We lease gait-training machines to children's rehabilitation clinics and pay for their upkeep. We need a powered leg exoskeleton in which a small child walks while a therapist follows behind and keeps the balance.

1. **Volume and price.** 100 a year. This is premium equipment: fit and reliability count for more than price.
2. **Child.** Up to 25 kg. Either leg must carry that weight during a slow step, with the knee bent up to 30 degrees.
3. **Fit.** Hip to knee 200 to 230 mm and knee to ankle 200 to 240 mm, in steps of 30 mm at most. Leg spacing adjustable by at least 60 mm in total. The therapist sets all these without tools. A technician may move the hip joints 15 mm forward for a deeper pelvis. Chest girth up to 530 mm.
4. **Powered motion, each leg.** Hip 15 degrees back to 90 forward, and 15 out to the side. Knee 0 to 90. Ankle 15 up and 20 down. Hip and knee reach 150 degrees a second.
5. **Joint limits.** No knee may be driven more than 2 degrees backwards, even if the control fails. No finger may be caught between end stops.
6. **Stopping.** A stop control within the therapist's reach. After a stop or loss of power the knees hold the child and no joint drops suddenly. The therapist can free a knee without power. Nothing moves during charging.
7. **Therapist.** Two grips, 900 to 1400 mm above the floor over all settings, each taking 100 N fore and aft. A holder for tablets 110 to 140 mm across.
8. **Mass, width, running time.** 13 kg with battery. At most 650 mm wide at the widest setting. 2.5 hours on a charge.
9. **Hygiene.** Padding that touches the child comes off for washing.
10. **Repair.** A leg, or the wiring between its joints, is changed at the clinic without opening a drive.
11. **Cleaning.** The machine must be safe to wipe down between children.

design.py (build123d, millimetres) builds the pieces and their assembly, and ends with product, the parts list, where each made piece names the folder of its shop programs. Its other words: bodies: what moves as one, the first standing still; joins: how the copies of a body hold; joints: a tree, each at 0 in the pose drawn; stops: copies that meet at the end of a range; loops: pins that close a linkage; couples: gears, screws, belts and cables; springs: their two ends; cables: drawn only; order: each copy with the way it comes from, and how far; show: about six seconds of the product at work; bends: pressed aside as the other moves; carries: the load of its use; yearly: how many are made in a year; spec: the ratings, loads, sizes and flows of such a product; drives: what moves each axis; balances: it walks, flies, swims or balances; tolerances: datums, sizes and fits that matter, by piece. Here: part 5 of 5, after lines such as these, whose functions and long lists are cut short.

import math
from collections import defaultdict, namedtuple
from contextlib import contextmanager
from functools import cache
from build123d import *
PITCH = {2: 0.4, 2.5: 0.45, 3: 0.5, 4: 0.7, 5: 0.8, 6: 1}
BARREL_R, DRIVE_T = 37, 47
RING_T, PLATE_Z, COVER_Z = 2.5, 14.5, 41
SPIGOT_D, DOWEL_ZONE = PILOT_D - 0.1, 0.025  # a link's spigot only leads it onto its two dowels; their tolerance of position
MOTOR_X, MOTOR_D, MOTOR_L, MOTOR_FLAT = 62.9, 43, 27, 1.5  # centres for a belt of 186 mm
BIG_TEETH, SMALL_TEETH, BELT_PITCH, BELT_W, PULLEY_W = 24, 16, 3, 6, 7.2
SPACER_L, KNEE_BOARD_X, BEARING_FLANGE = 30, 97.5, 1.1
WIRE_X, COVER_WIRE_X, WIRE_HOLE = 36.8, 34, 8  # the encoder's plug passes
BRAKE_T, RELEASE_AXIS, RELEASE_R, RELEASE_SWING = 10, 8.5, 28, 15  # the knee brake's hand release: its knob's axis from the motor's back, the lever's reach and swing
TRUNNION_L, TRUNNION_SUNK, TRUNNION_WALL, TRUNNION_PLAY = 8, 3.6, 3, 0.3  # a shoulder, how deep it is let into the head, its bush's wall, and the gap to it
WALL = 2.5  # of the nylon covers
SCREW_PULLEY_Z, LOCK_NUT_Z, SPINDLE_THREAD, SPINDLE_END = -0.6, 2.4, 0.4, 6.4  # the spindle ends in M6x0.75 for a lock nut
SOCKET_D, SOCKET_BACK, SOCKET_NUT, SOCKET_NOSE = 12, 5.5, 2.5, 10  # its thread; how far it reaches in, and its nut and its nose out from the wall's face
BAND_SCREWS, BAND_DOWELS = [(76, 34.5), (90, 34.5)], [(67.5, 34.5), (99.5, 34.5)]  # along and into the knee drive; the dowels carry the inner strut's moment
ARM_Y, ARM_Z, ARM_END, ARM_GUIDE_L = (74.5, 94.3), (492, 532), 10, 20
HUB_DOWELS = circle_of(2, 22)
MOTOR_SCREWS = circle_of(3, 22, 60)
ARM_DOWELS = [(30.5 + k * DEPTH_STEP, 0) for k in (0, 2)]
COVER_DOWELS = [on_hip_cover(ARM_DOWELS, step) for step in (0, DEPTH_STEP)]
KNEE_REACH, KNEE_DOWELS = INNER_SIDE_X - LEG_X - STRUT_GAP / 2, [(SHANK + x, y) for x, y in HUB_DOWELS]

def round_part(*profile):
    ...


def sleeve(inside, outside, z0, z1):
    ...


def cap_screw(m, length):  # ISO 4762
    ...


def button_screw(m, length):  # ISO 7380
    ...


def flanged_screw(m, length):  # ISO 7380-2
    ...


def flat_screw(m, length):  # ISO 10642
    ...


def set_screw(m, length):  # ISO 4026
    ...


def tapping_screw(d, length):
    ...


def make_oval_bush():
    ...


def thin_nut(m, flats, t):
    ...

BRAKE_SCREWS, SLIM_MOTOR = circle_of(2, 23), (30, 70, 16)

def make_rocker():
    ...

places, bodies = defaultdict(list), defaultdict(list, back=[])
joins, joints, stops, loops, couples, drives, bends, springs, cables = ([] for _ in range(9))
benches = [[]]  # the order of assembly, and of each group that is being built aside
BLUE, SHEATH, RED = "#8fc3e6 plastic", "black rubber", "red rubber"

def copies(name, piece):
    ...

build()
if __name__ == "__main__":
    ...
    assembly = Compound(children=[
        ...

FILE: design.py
        *copies("Handle button", round_part((0, -16), (6.8, -16), (6.8, -8), (8, -8), (8, 0), (9.5, 0), (9.5, 1), (6, 1), (6, 1.8), (0, 1.8))),  # Handle button
        *copies("Power switch", make_rocker()),  # Power switch
        *copies("Charge socket", round_part((0, -13), (6.5, -13), (6.5, -8), (8, -8), (8, 0), (10, 0), (10, 2), (5.7, 2), (5.7, -7), (0, -7))),  # Charge socket
        *copies("Panel nut M8", thin_nut(8, 11, 2)),  # Panel nut M8
        *copies("Panel nut M16", thin_nut(16, 19, 3)),  # Panel nut M16
        *copies("Cable bush 2", sleeve(2.6, WIRE_HOLE + 0.2, 0, 3)),  # Cable bush 2
        *copies("Oval bush", make_oval_bush()),  # Oval bush
        *copies("Spindle nut, thread lock", thin_nut(6, 10, 3)),  # Spindle nut, thread lock
        *copies("Short screw, thread lock", button_screw(4, 8)),  # Short screw, thread lock
        *copies("Clamp screw, thread lock", button_screw(5, 6)),  # Clamp screw, thread lock
        *copies("Insert M3", sleeve(3, 4, -4, 0)),  # Insert M3
        *copies("Clinch nut M5", round_part((5, -0.9), (6.4, -0.9), (6.4, 0), (8.7, 0), (8.7, 2), (5, 2))),  # Clinch nut M5
        *copies("Flanged screw M4x6", flanged_screw(4, 6)),  # Flanged screw M4x6
        *copies("Cap screw M2x3", cap_screw(2, 3)),  # Cap screw M2x3
        *copies("Cap screw M2x4", cap_screw(2, 4)),  # Cap screw M2x4
        *copies("Cap screw M2.5x10", cap_screw(2.5, 10)),  # Cap screw M2.5x10
        *copies("Cap screw M3x8", cap_screw(3, 8)),  # Cap screw M3x8
        *copies("Cap screw M3x10", cap_screw(3, 10)),  # Cap screw M3x10
        *copies("Cap screw M3x12", cap_screw(3, 12)),  # Cap screw M3x12
        *copies("Cap screw M3x16", cap_screw(3, 16)),  # Cap screw M3x16
        *copies("Cap screw M4x10", cap_screw(4, 10)),  # Cap screw M4x10
        *copies("Cap screw M4x12", cap_screw(4, 12)),  # Cap screw M4x12
        *copies("Cap screw M5x12", cap_screw(5, 12)),  # Cap screw M5x12
        *copies("Cap screw M5x14", cap_screw(5, 14)),  # Cap screw M5x14
        *copies("Cap screw M5x16", cap_screw(5, 16)),  # Cap screw M5x16
        *copies("Button screw M3x6", button_screw(3, 6)),  # Button screw M3x6
        *copies("Button screw M3x8", button_screw(3, 8)),  # Button screw M3x8
        *copies("Button screw M3x12", button_screw(3, 12)),  # Button screw M3x12
        *copies("Button screw M3x20", button_screw(3, 20)),  # Button screw M3x20
        *copies("Button screw M4x10", button_screw(4, 10)),  # Button screw M4x10
        *copies("Button screw M4x12", button_screw(4, 12)),  # Button screw M4x12
        *copies("Button screw M4x16", button_screw(4, 16)),  # Button screw M4x16
        *copies("Button screw M4x25", button_screw(4, 25)),  # Button screw M4x25
        *copies("Button screw M4x30", button_screw(4, 30)),  # Button screw M4x30
        *copies("Button screw M5x30", button_screw(5, 30)),  # Button screw M5x30
        *copies("Flat screw M3x10", flat_screw(3, 10)),  # Flat screw M3x10
        *copies("Flat screw M3x12", flat_screw(3, 12)),  # Flat screw M3x12
        *copies("Flat screw M3x16", flat_screw(3, 16)),  # Flat screw M3x16
        *copies("Flat screw M4x35", flat_screw(4, 35)),  # Flat screw M4x35
        *copies("Set screw M3x4", set_screw(3, 4)),  # Set screw M3x4
        *copies("Set screw M3x6", set_screw(3, 6)),  # Set screw M3x6
        *copies("Set screw M3x8", set_screw(3, 8)),  # Set screw M3x8
        *copies("Set screw M6x5", set_screw(6, 5)),  # Set screw M6x5
        *copies("Tapping screw 2.2x4.5", tapping_screw(2.2, 4.5)),  # Tapping screw 2.2x4.5
        *copies("Tapping screw 2.2x6.5", tapping_screw(2.2, 6.5)),  # Tapping screw 2.2x6.5
        *copies("Tapping screw 2.9x6.5", tapping_screw(2.9, 6.5)),  # Tapping screw 2.9x6.5
        *copies("Tapping screw 2.9x9.5", tapping_screw(2.9, 9.5)),  # Tapping screw 2.9x9.5
        *copies("Tapping screw 2.9x13", tapping_screw(2.9, 13)),  # Tapping screw 2.9x13
        *copies("Tapping screw 2.9x19", tapping_screw(2.9, 19)),  # Tapping screw 2.9x19
        *copies("Tapping screw 2.9x25", tapping_screw(2.9, 25)),  # Tapping screw 2.9x25
    ])


SILVER, GREY, WHITE, BLACK, TEAL = "aluminium", "#6e6e74 aluminium", "#e6e6e4 paint", "#1d1d20 paint", "#22c3c6 paint"
STEEL, STRUT, PADDING, WEBBING = "stainless steel", "#b3aa95 steel", "#1b1a22 fabric", "#242424 fabric"
ZINC, RACE, ALLOY, MILD, STAINLESS = "zinc steel", "bearing steel 100Cr6", "alloy steel 42CrMo4", "steel C45", "stainless steel 304"
ROLLER = "crossed roller bearing 30x55x10, sealed"
FLANGED = "flanged ball bearing F688 8x16x5, sealed"
SCREW_BEARING = "double-row axial angular contact ball bearing ZKLN0619 6x19x12, sealed, static rating 6.1 kN"
GEAR = "strain wave reducer set, flat, size 17, ratio 100"
FLAT_MOTOR = "flat brushless motor 43 mm, 24 V 70 W, 0.128 N m, with Hall sensors and encoder"
KNEE_MOTOR = FLAT_MOTOR + ", rear shaft"
ANKLE_MOTOR_NAME = "brushless motor 30 mm, 24 V 50 W, 0.11 N m, with Hall sensors and encoder"
BRAKE = "spring-applied brake 12 V 3 W, 0.2 N m, with latching hand release"
BALL_SCREW, FINE_SCREW = "ball screw 8x2 with nut, end 6 with M6x0.75", "ball screw 8x1 with nut, end 6 with M6x0.75"
PLUNGER = "spring index plunger M6, pin 4"


def made(folder, material, finish):
    return {"folder": folder, "material": material, "finish": finish}


def bought(name, **more):
    return {"bought": name, **more}


def threads(m, points, z0, z1, male=False, pitch=None):
    return [{"male": male, "d": m, "pitch": pitch or PITCH.get(m, 1), "from": [x, y, z0], "to": [x, y, z1]} for x, y in points]


MOTOR_THREADS = threads(3, MOTOR_SCREWS, 0, -5.5)
SPINDLE_THREADS = threads(6, [(0, 0)], SPINDLE_THREAD, SPINDLE_END, male=True, pitch=0.75)
SOCKET_THREADS, PLUG_THREADS = threads(SOCKET_D, [(0, 0)], -WALL, SOCKET_NOSE, male=True), threads(SOCKET_D, [(0, 0)], SOCKET_NUT + 0.5, SOCKET_NOSE)


def dowel_places(*spots):
    return {"general": "ISO 2768-mK", "features": [{"at": list(spot), "position": DOWEL_ZONE} for spot in spots]}


def stride(swing, stance):
    """One step: the leg lifts, reaches forward, and sets its heel down."""
    return [{"move": {f"{swing} hip": 38, f"{swing} knee": 62, f"{swing} ankle": 10, f"{stance} hip": 0, f"{stance} knee": 0, f"{stance} ankle": 0}, "seconds": 0.9},
            {"move": {f"{swing} hip": 24, f"{swing} knee": 16, f"{swing} ankle": 4}, "seconds": 0.6},
            {"move": {f"{swing} hip": 0, f"{swing} knee": 0, f"{swing} ankle": 0}, "seconds": 0.6}]


def side_step(side):
    return [{"move": {f"{side} abduction": 15, f"{side} ankle": -12}, "seconds": 0.7}, {"move": {f"{side} abduction": 0, f"{side} ankle": 0}, "seconds": 0.6}]


product = {
    "name": "Paediatric gait-training exoskeleton",
    "yearly": 100,
    "pieces": {
        "Back plate": made("back_plate", "aluminium 6061-T6", SILVER),
        "Encoder cover": made("encoder_cover", "aluminium 6061-T6", SILVER),
        "Hip carrier left": made("hip_carrier_left", "aluminium 7075-T6", GREY),
        "Hip carrier right": made("hip_carrier_right", "aluminium 7075-T6", GREY),
        "Hip arm": made("hip_arm", "aluminium 6061-T6", SILVER),
        "Trunnion arm": made("trunnion_arm", "aluminium 6061-T6", SILVER),
        "Upright left": made("upright_left", "alloy steel 42CrMo4", WHITE),
        "Upright right": made("upright_right", "alloy steel 42CrMo4", WHITE),
        "Saddle": made("saddle", "aluminium 6061-T6", SILVER),
        "Yoke clamp": made("yoke_clamp", "aluminium 6061-T6", WHITE),
        "Yoke plate": made("yoke_plate", "aluminium 6061-T6", WHITE),
        "Stop bracket": made("stop_bracket", "aluminium 6061-T6", WHITE),
        "Headrest bow": made("headrest_bow", "aluminium 5052-H32", WHITE),
        "Headrest pad": made("headrest_pad", "fabric", PADDING),
        "Headrest pad binding": made("headrest_pad_binding", "fabric", WEBBING),
        "Handle": made("handle", "aluminium 6061-T6", BLACK),
        "Collar": made("collar", "aluminium 6061-T6", BLACK),
        "Handle tip": made("handle_tip", "PA12", TEAL),
        "Tablet tray": made("tablet_tray", "aluminium 5052-H32", BLACK),
        "Tablet jaw": made("tablet_jaw", "PA12", BLACK),
        "Sliding jaw": made("sliding_jaw", "PA12", BLACK),
        "Jaw guide": made("jaw_guide", "PA12", BLACK),
        "Tablet grip": made("tablet_grip", "rubber", "black rubber"),
        "Battery case": made("battery_case", "PA12", TEAL),
        "Case lid": made("case_lid", "PA12", TEAL),
        "Clamp ring": made("clamp_ring", "aluminium 6061-T6", SILVER),
        "Hip bearing plate left": made("hip_bearing_plate_left", "aluminium 6061-T6", SILVER),
        "Hip bearing plate right": made("hip_bearing_plate_right", "aluminium 6061-T6", SILVER),
        "Knee bearing plate left": made("knee_bearing_plate_left", "aluminium 6061-T6", SILVER),
        "Knee bearing plate right": made("knee_bearing_plate_right", "aluminium 6061-T6", SILVER),
        "Output flange": made("output_flange", "aluminium 7075-T6", SILVER),
        "Abduction flange": made("abduction_flange", "aluminium 7075-T6", SILVER),
        "Input shaft": made("input_shaft", "stainless steel 303", STEEL),
        "Magnet cup": made("magnet_cup", "brass C360", "brass"),
        "Hip housing": made("hip_housing", "aluminium 6061-T6", SILVER),
        "Knee housing left": made("knee_housing_left", "aluminium 6061-T6", SILVER),
        "Knee housing right": made("knee_housing_right", "aluminium 6061-T6", SILVER),
        "Hip belt cover left": made("hip_belt_cover_left", "aluminium 6061-T6", SILVER),
        "Hip belt cover right": made("hip_belt_cover_right", "aluminium 6061-T6", SILVER),
        "Knee belt cover": made("knee_belt_cover", "aluminium 6061-T6", SILVER),
        "Encoder cap": made("encoder_cap", "aluminium 6061-T6", SILVER),
        "Hip cover left": made("hip_cover_left", "PA12", TEAL),
        "Hip cover right": made("hip_cover_right", "PA12", TEAL),
        "Abduction head": made("abduction_head", "aluminium 6061-T6", SILVER),
        "Ankle head left": made("ankle_head_left", "aluminium 6061-T6", SILVER),
        "Ankle head right": made("ankle_head_right", "aluminium 6061-T6", SILVER),
        "Ankle rod guide": made("ankle_rod_guide", "aluminium 6061-T6", SILVER),
        "Abduction rod guide": made("abduction_rod_guide", "aluminium 6061-T6", SILVER),
        "Bearing retainer": made("bearing_retainer", "aluminium 7075-T6", SILVER),
        "Rod": made("rod", "aluminium 7075-T6", SILVER),
        "Calf pod front left": made("calf_pod_front_left", "PA12", TEAL),
        "Calf pod front right": made("calf_pod_front_right", "PA12", TEAL),
        "Calf pod rear left": made("calf_pod_rear_left", "PA12", TEAL),
        "Calf pod rear right": made("calf_pod_rear_right", "PA12", TEAL),
        "Calf pod lid left": made("calf_pod_lid_left", "PA12", TEAL),
        "Calf pod lid right": made("calf_pod_lid_right", "PA12", TEAL),
        "Abduction pod front": made("abduction_pod_front", "PA12", TEAL),
        "Abduction pod rear": made("abduction_pod_rear", "PA12", TEAL),
        "Abduction pod lid": made("abduction_pod_lid", "PA12", TEAL),
        "Thigh bar": made("thigh_bar", "aluminium 7075-T6", SILVER),
        "Thigh slide": made("thigh_slide", "aluminium 7075-T6", SILVER),
        "Gib": made("gib", "aluminium 6061-T6", SILVER),
        "Clamp strip": made("clamp_strip", "aluminium 6061-T6", SILVER),
        "Nut bar": made("nut_bar", "stainless steel 303", STEEL),
        "Thigh shell left": made("thigh_shell_left", "PA12", TEAL),
        "Thigh shell right": made("thigh_shell_right", "PA12", TEAL),
        "Thigh band left": made("thigh_band_left", "aluminium 6061-T6", TEAL),
        "Thigh band right": made("thigh_band_right", "aluminium 6061-T6", TEAL),
        "Inner thigh bar": made("inner_thigh_bar", "aluminium 7075-T6", SILVER),
        "Outer strut": made("outer_strut", "aluminium 7075-T6", SILVER),
        "Inner strut": made("inner_strut", "aluminium 7075-T6", SILVER),
        "Lower strut": made("lower_strut", "alloy steel 42CrMo4", STRUT),
        "Pivot pin": made("pivot_pin", "stainless steel 303", STEEL),
        "Strap clamp": made("strap_clamp", "aluminium 5052-H32", BLACK),
        "Lock knob": made("lock_knob", "PA12", "dark grey paint"),
        "Pod bracket": made("pod_bracket", "aluminium 6061-T6", TEAL),
        "Conduit clip left": made("conduit_clip_left", "PA12", WHITE),
        "Conduit clip right": made("conduit_clip_right", "PA12", WHITE),
        "Calf band": made("calf_band", "aluminium 5052-H32", BLACK),
        "Stirrup": made("stirrup", "alloy steel 42CrMo4", STRUT),
        "Heel cup": made("heel_cup", "aluminium 6061-T6", TEAL),
        "Heel lug": made("heel_lug", "aluminium 7075-T6", SILVER),
        "Foot plate": made("foot_plate", "aluminium 7075-T6", SILVER),
        "Sole": made("sole", "PA12", "dark grey paint"),
        "Tread": made("tread", "rubber", "black rubber"),
        "Insole": made("insole", "rubber", "black rubber"),
        "Vest": made("vest", "fabric", PADDING),
        "Vest binding": made("vest_binding", "fabric", WEBBING),
        "Vest tongue": made("vest_tongue", "fabric", PADDING),
        "Vest belt": made("vest_belt", "fabric", WEBBING),
        "Waist belt": made("waist_belt", "fabric", WEBBING),
        "Chest strap": made("chest_strap", "fabric", WEBBING),
        "Chest anchor": made("chest_anchor", "fabric", WEBBING),
        "Spine pad": made("spine_pad", "fabric", PADDING),
        "Back pad": made("back_pad", "fabric", PADDING),
        "Backing plate": made("backing_plate", "aluminium 5052-H32", SILVER),
        "Vest sleeve": made("vest_sleeve", "aluminium 6061-T6", SILVER),
        "Crotch flap": made("crotch_flap", "fabric", PADDING),
        "Crotch flap binding": made("crotch_flap_binding", "fabric", WEBBING),
        "Crotch strap": made("crotch_strap", "fabric", WEBBING),
        "Crotch patch": made("crotch_patch", "fabric", WEBBING),
        "Shoulder pad": made("shoulder_pad", "fabric", PADDING),
        "Shoulder pad binding": made("shoulder_pad_binding", "fabric", WEBBING),
        "Shoulder strap": made("shoulder_strap", "fabric", WEBBING),
        "Shoulder anchor": made("shoulder_anchor", "fabric", WEBBING),
        "Hanger": made("hanger", "fabric", WEBBING),
        "Thigh cuff": made("thigh_cuff", "fabric", PADDING),
        "Thigh cuff binding": made("thigh_cuff_binding", "fabric", WEBBING),
        "Shank cuff": made("shank_cuff", "fabric", PADDING),
        "Shank cuff binding": made("shank_cuff_binding", "fabric", WEBBING),
        "Thigh strap": made("thigh_strap", "fabric", WEBBING),
        "Shank strap": made("shank_strap", "fabric", WEBBING),
        "Foot strap": made("foot_strap", "fabric", WEBBING),
        "Thigh anchor": made("thigh_anchor", "fabric", WEBBING),
        "Shank anchor": made("shank_anchor", "fabric", WEBBING),
        "Foot anchor": made("foot_anchor", "fabric", WEBBING),
        "Belt loop": made("belt_loop", "fabric", WEBBING),
        "Pull tab": made("pull_tab", "fabric", "#e01b28 fabric"),
        "Driver board": made("driver_board", "FR4", "green"),
        "Encoder board": made("encoder_board", "FR4", "green"),
        "Main board": made("main_board", "FR4", "green"),
        "Crossed roller outer": bought(ROLLER, grams=75, material=RACE, finish=STEEL),
        "Crossed roller inner": bought(ROLLER, grams=45, material=RACE, finish=STEEL),
        "Circular spline": bought(GEAR, grams=50, material=ALLOY, finish=STEEL),
        "Flexspline": bought(GEAR, grams=18, material=ALLOY, finish=STEEL),
        "Wave generator": bought(GEAR, grams=32, material=ALLOY, finish=STEEL),
        "Flat motor stator": bought(FLAT_MOTOR, grams=95, threads=MOTOR_THREADS, material=MILD, finish=BLACK),
        "Flat motor rotor": bought(FLAT_MOTOR, grams=55, material=MILD, finish=STEEL),
        "Braked motor stator": bought(KNEE_MOTOR, grams=95, threads=MOTOR_THREADS + threads(2.5, BRAKE_SCREWS, -MOTOR_L, 3.5 - MOTOR_L), material=MILD, finish=BLACK),
        "Braked motor rotor": bought(KNEE_MOTOR, grams=56, material=MILD, finish=STEEL),
        "Ankle motor stator": bought(ANKLE_MOTOR_NAME, grams=180, threads=MOTOR_THREADS, material=MILD, finish=BLACK),
        "Ankle motor rotor": bought(ANKLE_MOTOR_NAME, grams=60, material=MILD, finish=STEEL),
        "Brake magnet": bought(BRAKE, grams=42, material=MILD, finish=STEEL),
        "Brake disc": bought(BRAKE, grams=6, material=MILD, finish=STEEL),
        "Brake lever": bought(BRAKE, grams=8, threads=[{"male": False, "d": 4, "pitch": 0.7, "from": [RELEASE_R, 0, RELEASE_AXIS], "to": [RELEASE_R - 8, 0, RELEASE_AXIS]}], material=MILD, finish=STEEL),
        "Release knob": bought("tapered knob 12 on a shank of 5, M4x6", grams=4, threads=threads(4, [(0, 0)], 0, -6, male=True), material=STAINLESS, finish="red plastic"),
        "Ankle ball screw": bought(BALL_SCREW, grams=31, threads=SPINDLE_THREADS, material=RACE, finish=STEEL),
        "Ankle ball nut": bought(BALL_SCREW, grams=16, threads=threads(14, [(0, 0)], 0, -12, male=True), material=RACE, finish=STEEL),
        "Abduction ball screw": bought(FINE_SCREW, grams=23, threads=SPINDLE_THREADS, material=RACE, finish=STEEL),
        "Abduction ball nut": bought(FINE_SCREW, grams=16, threads=threads(14, [(0, 0)], 0, -12, male=True), material=RACE, finish=STEEL),
        "Input pulley": bought("timing pulley 3M, 3 mm pitch, 24 teeth, bore 8", material="aluminium 6061-T6", finish=SILVER, threads=[{"male": False, "d": 3, "pitch": 0.5, "from": [11, 0, PULLEY_W / 2], "to": [4, 0, PULLEY_W / 2]}]),
        "Screw pulley": bought("timing pulley 3M, 3 mm pitch, 24 teeth, D bore 6, counterbored", material="aluminium 6061-T6", finish=SILVER),
        "Motor pulley": bought("timing pulley 3M, 3 mm pitch, 16 teeth, bore 4", material="aluminium 6061-T6", finish=SILVER, threads=[{"male": False, "d": 3, "pitch": 0.5, "from": [7.2, 0, PULLEY_W / 2], "to": [2, 0, PULLEY_W / 2]}]),
        "Belt 186": bought("toothed belt 186-3M-6, 3 mm pitch", material="rubber CR", finish="black rubber"),
        "Belt 144": bought("toothed belt 144-3M-6, 3 mm pitch", material="rubber CR", finish="black rubber"),
        "Bearing 688 outer": bought("BEARING 688"),
        "Bearing 688 inner": bought("BEARING 688"),
        "Screw bearing outer": bought(SCREW_BEARING, grams=13, material=RACE, finish=STEEL),
        "Screw bearing inner": bought(SCREW_BEARING, grams=7, material=RACE, finish=STEEL),
        "Flanged bearing outer": bought(FLANGED, material=RACE, finish=STEEL, grams=3),
        "Flanged bearing inner": bought(FLANGED, material=RACE, finish=STEEL, grams=1.5),
        "Rod bush": bought("polymer plain bush 20x23x10", material="acetal (POM)", finish="grey plastic"),
        "Lug bush": bought("bronze plain bush 6x8x9", material="phosphor bronze", finish="bronze"),
        "Pivot bush": bought("steel-backed PTFE flanged plain bush 8x10x5.5", grams=1.7, material=MILD, finish="grey steel"),
        "Trunnion bush": bought("bronze flanged bush 6x9x4", material="phosphor bronze", finish="bronze"),
        "Trunnion screw": bought("low-head shoulder screw 6x8 M5x5, thread lock", grams=4, threads=threads(5, [(0, 0)], -TRUNNION_L, -TRUNNION_L - 5, male=True), material=ALLOY, finish=STEEL),
        "Arm guide screw": bought("low-head shoulder screw 6x20 M5, thread lock", grams=7, threads=threads(5, [(0, 0)], -ARM_GUIDE_L, -ARM_GUIDE_L - 8, male=True), material=ALLOY, finish=STEEL),
        "Clevis pin": bought("grooved clevis pin 6x20, hardened", grams=5, material=ALLOY, finish=STEEL),
        "E-clip 5": bought("DIN6799 5"),
        "Stop pin": bought("hardened dowel pin ISO 8734 5x20", material=RACE, finish=STEEL, grams=3),
        "Hard dowel 3x10": bought("hardened dowel pin ISO 8734 3x10", material=RACE, finish=STEEL, grams=0.55),
        "Hard dowel 5x10": bought("hardened dowel pin ISO 8734 5x10", material=RACE, finish=STEEL, grams=1.5),
        "Dowel 3x10": bought("ISO2338 3x10"),
        "Encoder stem": bought("ISO2338 3x40"),
        "Strap pin": bought("ISO2338 3x40"),
        "Magnet": bought("encoder magnet 6x2.5, NdFeB N35H, diametrically magnetised", grams=0.5, material="NdFeB", finish="chrome"),
        "Rod magnet": bought("MAGNET 4x2"),
        "Stroke sensor": bought("absolute magnetic linear position sensor, 50 mm stroke, 3.3 V, analogue output", grams=3, material="PA6", finish="black plastic"),
        "Spacer": bought("hex spacer M3x30, male and female", material="aluminium 6061-T6", finish=SILVER, threads=threads(3, [(0, 0)], 0, -6, male=True) + threads(3, [(0, 0)], SPACER_L, SPACER_L - 7)),
        "Cam lever M5x18": bought("quick-release cam lever M5x18", grams=28, finish=BLACK, threads=threads(5, [(0, 0)], -6, -18, male=True), material=MILD),
        "Cam lever M5x60": bought("quick-release cam lever M5x60", grams=34, finish=BLACK, threads=threads(5, [(0, 0)], -45, -60, male=True), material=MILD),
        "Plunger body": bought(PLUNGER, grams=7, finish="blackened steel", threads=threads(6, [(0, 0)], 0, -5.5, male=True), material=MILD),
        "Plunger pin": bought(PLUNGER, grams=4, threads=threads(4, [(0, 0)], 17, 10), material=STAINLESS, finish=STEEL),
        "Tray knob": bought("star knob 28, M5x16", grams=12, finish="black plastic", threads=threads(5, [(0, 0)], 0, -16, male=True)),
        "Jaw spring": bought("compression spring, wire 0.6, outside diameter 6.6, 27 coils, free length 80", grams=1.1, material="spring steel", finish=STEEL),
        "Strap buckle": bought("stainless ladder buckle for 25 mm webbing", grams=7, material=STAINLESS, finish=STEEL),
        "Anchor plate": bought("stainless anchor plate for 25 mm webbing", grams=6, material=STAINLESS, finish=BLACK),
        "Stop lead grommet": bought("slit rubber grommet, bore 4", material="rubber", finish="black rubber"),
        "Case socket": bought("M12 hybrid panel socket, keyed, 4 x 10 A and 4 x 2 A, with leads of 1.5 mm2", grams=7, threads=SOCKET_THREADS, material="PA6", finish="black plastic"),
        "Drive socket": bought("M12 hybrid panel socket, keyed, 4 x 10 A and 4 x 2 A, with leads of 0.5 mm2", grams=5, threads=SOCKET_THREADS, material="PA6", finish="black plastic"),
        "Socket nut": bought("panel nut M12x1", threads=threads(SOCKET_D, [(0, 0)], 0, SOCKET_NUT), material="PA6", finish=BLUE),
        "Loom elbow": bought("M12 hybrid elbow plug, keyed, 4 x 10 A and 4 x 2 A", grams=10, threads=PLUG_THREADS, material="PA6", finish=BLUE),
        "Loom tee": bought("M12 hybrid tee plug, keyed, 4 x 10 A and 4 x 2 A", grams=12, threads=PLUG_THREADS, material="PA6", finish=BLUE),
        "Lead grommet": bought("slit rubber grommet, bore 7", material="rubber", finish="black rubber"),
        "Waist buckle": bought("three-point push-button buckle for 25 mm webbing", material="acetal (POM)", finish="#2c2c30 plastic"),
        "Shoulder buckle": bought("ladder buckle for 25 mm webbing", material="acetal (POM)", finish="#2c2c30 plastic"),
        "Sole sensor": bought("film force sensor 15 mm", material="PET", finish="black plastic", grams=0.3),
        "Vent membrane": bought("self-adhesive vent membrane 16 mm, watertight", material="PET", finish="black plastic", grams=0.1),
        "Battery": bought("lithium-ion battery 6S2P 21.6 V 6 Ah, 130 Wh, 30 A, with protection board and thermistor", grams=640, finish="blue plastic"),
        "Stop button": bought("emergency stop button 16 mm, latching, two contacts, 30 V 3 A, sealed, with lead", grams=22, material="PA6", finish="red plastic", threads=threads(16, [(0, 0)], 0, -10, male=True)),
        "Handle button": bought("push button 8 mm, 30 V 0.5 A", grams=4, finish="chrome"),
        "Power switch": bought("SWITCH rocker"),
        "Charge socket": bought("JACK 5.5x2.1"),
        "Panel nut M8": bought("panel nut M8x1", material="brass C360", finish="chrome", threads=threads(8, [(0, 0)], 0, 2)),
        "Panel nut M16": bought("panel nut M16x1", material="PA6", finish="black plastic", threads=threads(16, [(0, 0)], 0, 3)),
        "Cable bush 2": bought("slit rubber bush for a lead of 2 mm", material="rubber", finish="black rubber"),
        "Oval bush": bought("slit oval rubber bush 17x7", material="rubber", finish="black rubber"),
        "Spindle nut, thread lock": bought("ISO4035 M6x0.75", finish=ZINC),
        "Short screw, thread lock": bought("ISO7380 M4x8", finish=ZINC),
        "Clamp screw, thread lock": bought("ISO7380 M5x6", finish=ZINC),
        "Insert M3": bought("INSERT M3x4"),
        "Clinch nut M5": bought("CLINCH M5"),
        "Flanged screw M4x6": bought("flanged button head screw M4x6", material=ALLOY, finish=ZINC, threads=threads(4, [(0, 0)], 0, -6, male=True)),
        "Cap screw M2x3": bought("ISO4762 M2x3", finish=ZINC),
        "Cap screw M2x4": bought("ISO4762 M2x4", finish=ZINC),
        "Cap screw M2.5x10": bought("ISO4762 M2.5x10", finish=ZINC),
        "Cap screw M3x8": bought("ISO4762 M3x8", finish=ZINC),
        "Cap screw M3x10": bought("ISO4762 M3x10", finish=ZINC),
        "Cap screw M3x12": bought("ISO4762 M3x12", finish=ZINC),
        "Cap screw M3x16": bought("ISO4762 M3x16", finish=ZINC),
        "Cap screw M4x10": bought("ISO4762 M4x10", finish=ZINC),
        "Cap screw M4x12": bought("ISO4762 M4x12", finish=ZINC),
        "Cap screw M5x12": bought("ISO4762 M5x12", finish=ZINC),
        "Cap screw M5x14": bought("ISO4762 M5x14", finish=ZINC),
        "Cap screw M5x16": bought("ISO4762 M5x16", finish=ZINC),
        "Button screw M3x6": bought("ISO7380 M3x6", finish=ZINC),
        "Button screw M3x8": bought("ISO7380 M3x8", finish=ZINC),
        "Button screw M3x12": bought("ISO7380 M3x12", finish=ZINC),
        "Button screw M3x20": bought("ISO7380 M3x20", finish=ZINC),
        "Button screw M4x10": bought("ISO7380 M4x10", finish=ZINC),
        "Button screw M4x12": bought("ISO7380 M4x12", finish=ZINC),
        "Button screw M4x16": bought("ISO7380 M4x16", finish=ZINC),
        "Button screw M4x25": bought("ISO7380 M4x25", finish=ZINC),
        "Button screw M4x30": bought("ISO7380 M4x30", finish=ZINC),
        "Button screw M5x30": bought("ISO7380 M5x30", finish=ZINC),
        "Flat screw M3x10": bought("ISO10642 M3x10", finish=ZINC),
        "Flat screw M3x12": bought("ISO10642 M3x12", finish=ZINC),
        "Flat screw M3x16": bought("ISO10642 M3x16", finish=ZINC),
        "Flat screw M4x35": bought("ISO10642 M4x35", finish=ZINC),
        "Set screw M3x4": bought("ISO4026 M3x4"),
        "Set screw M3x6": bought("ISO4026 M3x6"),
        "Set screw M3x8": bought("ISO4026 M3x8"),
        "Set screw M6x5": bought("ISO4026 M6x5"),
        "Tapping screw 2.2x4.5": bought("TAPPING 2.2x4.5"),
        "Tapping screw 2.2x6.5": bought("TAPPING 2.2x6.5"),
        "Tapping screw 2.9x6.5": bought("TAPPING 2.9x6.5"),
        "Tapping screw 2.9x9.5": bought("TAPPING 2.9x9.5"),
        "Tapping screw 2.9x13": bought("TAPPING 2.9x13"),
        "Tapping screw 2.9x19": bought("TAPPING 2.9x19"),
        "Tapping screw 2.9x25": bought("TAPPING 2.9x25"),
    },
    "bodies": bodies,
    "joins": joins,
    "joints": joints,
    "stops": stops,
    "loops": loops,
    "couples": couples,
    "drives": drives,
    "bends": bends,
    "springs": springs,
    "tolerances": {**{name: dowel_places(*[(x, y, RING_T + 3) for x, y in HUB_DOWELS]) for name in ("Output flange", "Abduction flange")},
                   **{name: dowel_places((*HUB_DOWELS[0], RING_T - 3)) for name in ("Hip carrier left", "Hip carrier right", "Thigh bar")},
                   "Outer strut": dowel_places((*KNEE_DOWELS[0], KNEE_REACH + RING_T - 3)),
                   "Hip arm": dowel_places(*[(2.5, z, y) for y, z in ARM_DOWELS]),
                   **{f"Hip belt cover {side}": dowel_places(*[(x, s * y, COVER_Z + 3) for (x, y), _ in COVER_DOWELS]) for side, s in (("left", 1), ("right", -1))},
                   **{f"Knee housing {side}": dowel_places(*[(x, s * (2.5 - BARREL_R), z) for x, z in BAND_DOWELS]) for side, s in (("left", 1), ("right", -1))}},
    # Rails. Battery, 21.6 V (25.2 V full, 18 V empty), 30 A: by leads of 4 mm2 and an XT60 plug to the main board, and from the charge socket through a diode and a fuse of 3 A.
    # Logic rail, 21.6 V 0.8 A: behind a fuse of 2 A and the guarded power switch. It feeds the main board's 3.3 V (controller, radio, inertial sensor) and 12 V,
    # and, by the bus cables, each driver's 3.3 V and gate supply, so that encoders and CAN live through a stop.
    # 12 V, 0.7 A, regulated: through the stop button to every relay and brake. A plug in the charge socket opens that socket's contact, which turns the 12 V off.
    # Two motor rails, one a side, 21.6 V 15 A: each through a fuse, a soft-start switch and a relay to the leg's loom (XT30, M12 plugs, 1.5 mm2, 9.6 A rated; into each drive
    # two cores of 0.5 mm2 a pole) and through a fuse of 5 A to the abduction pod (two cores of 0.5 mm2 a pole). The controller holds a side to 15 A; at 30 N m and 180 degrees a second a drive draws 7 A.
    # The stop button's first contact opens both relays. Its second, RUN, opens both soft-start switches, takes each knee brake's 0.25 A away, and lets each driver's relay
    # fall shut across its motor. The same follows from a blown fuse, the power switch, an empty battery or a pulled plug, and needs no supply: the knees lock, and the other
    # six axes sink slowly (a hip under 15 N m by 20 degrees a second) and can still be moved by hand. The knob behind each thigh frees that knee.
    # The controller reads both contacts, both rails and the charge socket. Each bus cable has logic rail, RUN and the CAN pair, which is terminated at the two ankles.
    # Each driver's bridge gives its motor 3.2 A, 8 A at the peak, by the motor lead (two contacts of 5 A a phase), measures that current both ways,
    # and reads Hall sensors and motor encoder by the Hall lead. Its sensor plug takes the joint's encoder board, at the ankle the stroke sensor;
    # its sole plug takes the four sole sensors, as a toe pair and a heel pair.
    # The handle buttons are inputs of the main board, each by a lead down its tubes. There is no fan.
    "cables": cables,
    "order": benches[0],
    "balances": True,  # it walks, with a therapist's hands on its handles; it doesn't balance itself
    "carries": [{"on": ["Foot plate-1"], "newtons": 250}],  # a child of 25 kg on one leg
    "show": stride("left", "right") + stride("right", "left") + side_step("left") + side_step("right"),
    "spec": {"grams": 13000, "volts": 21.6, "watts": 45, "run_hours": 2.5},
}
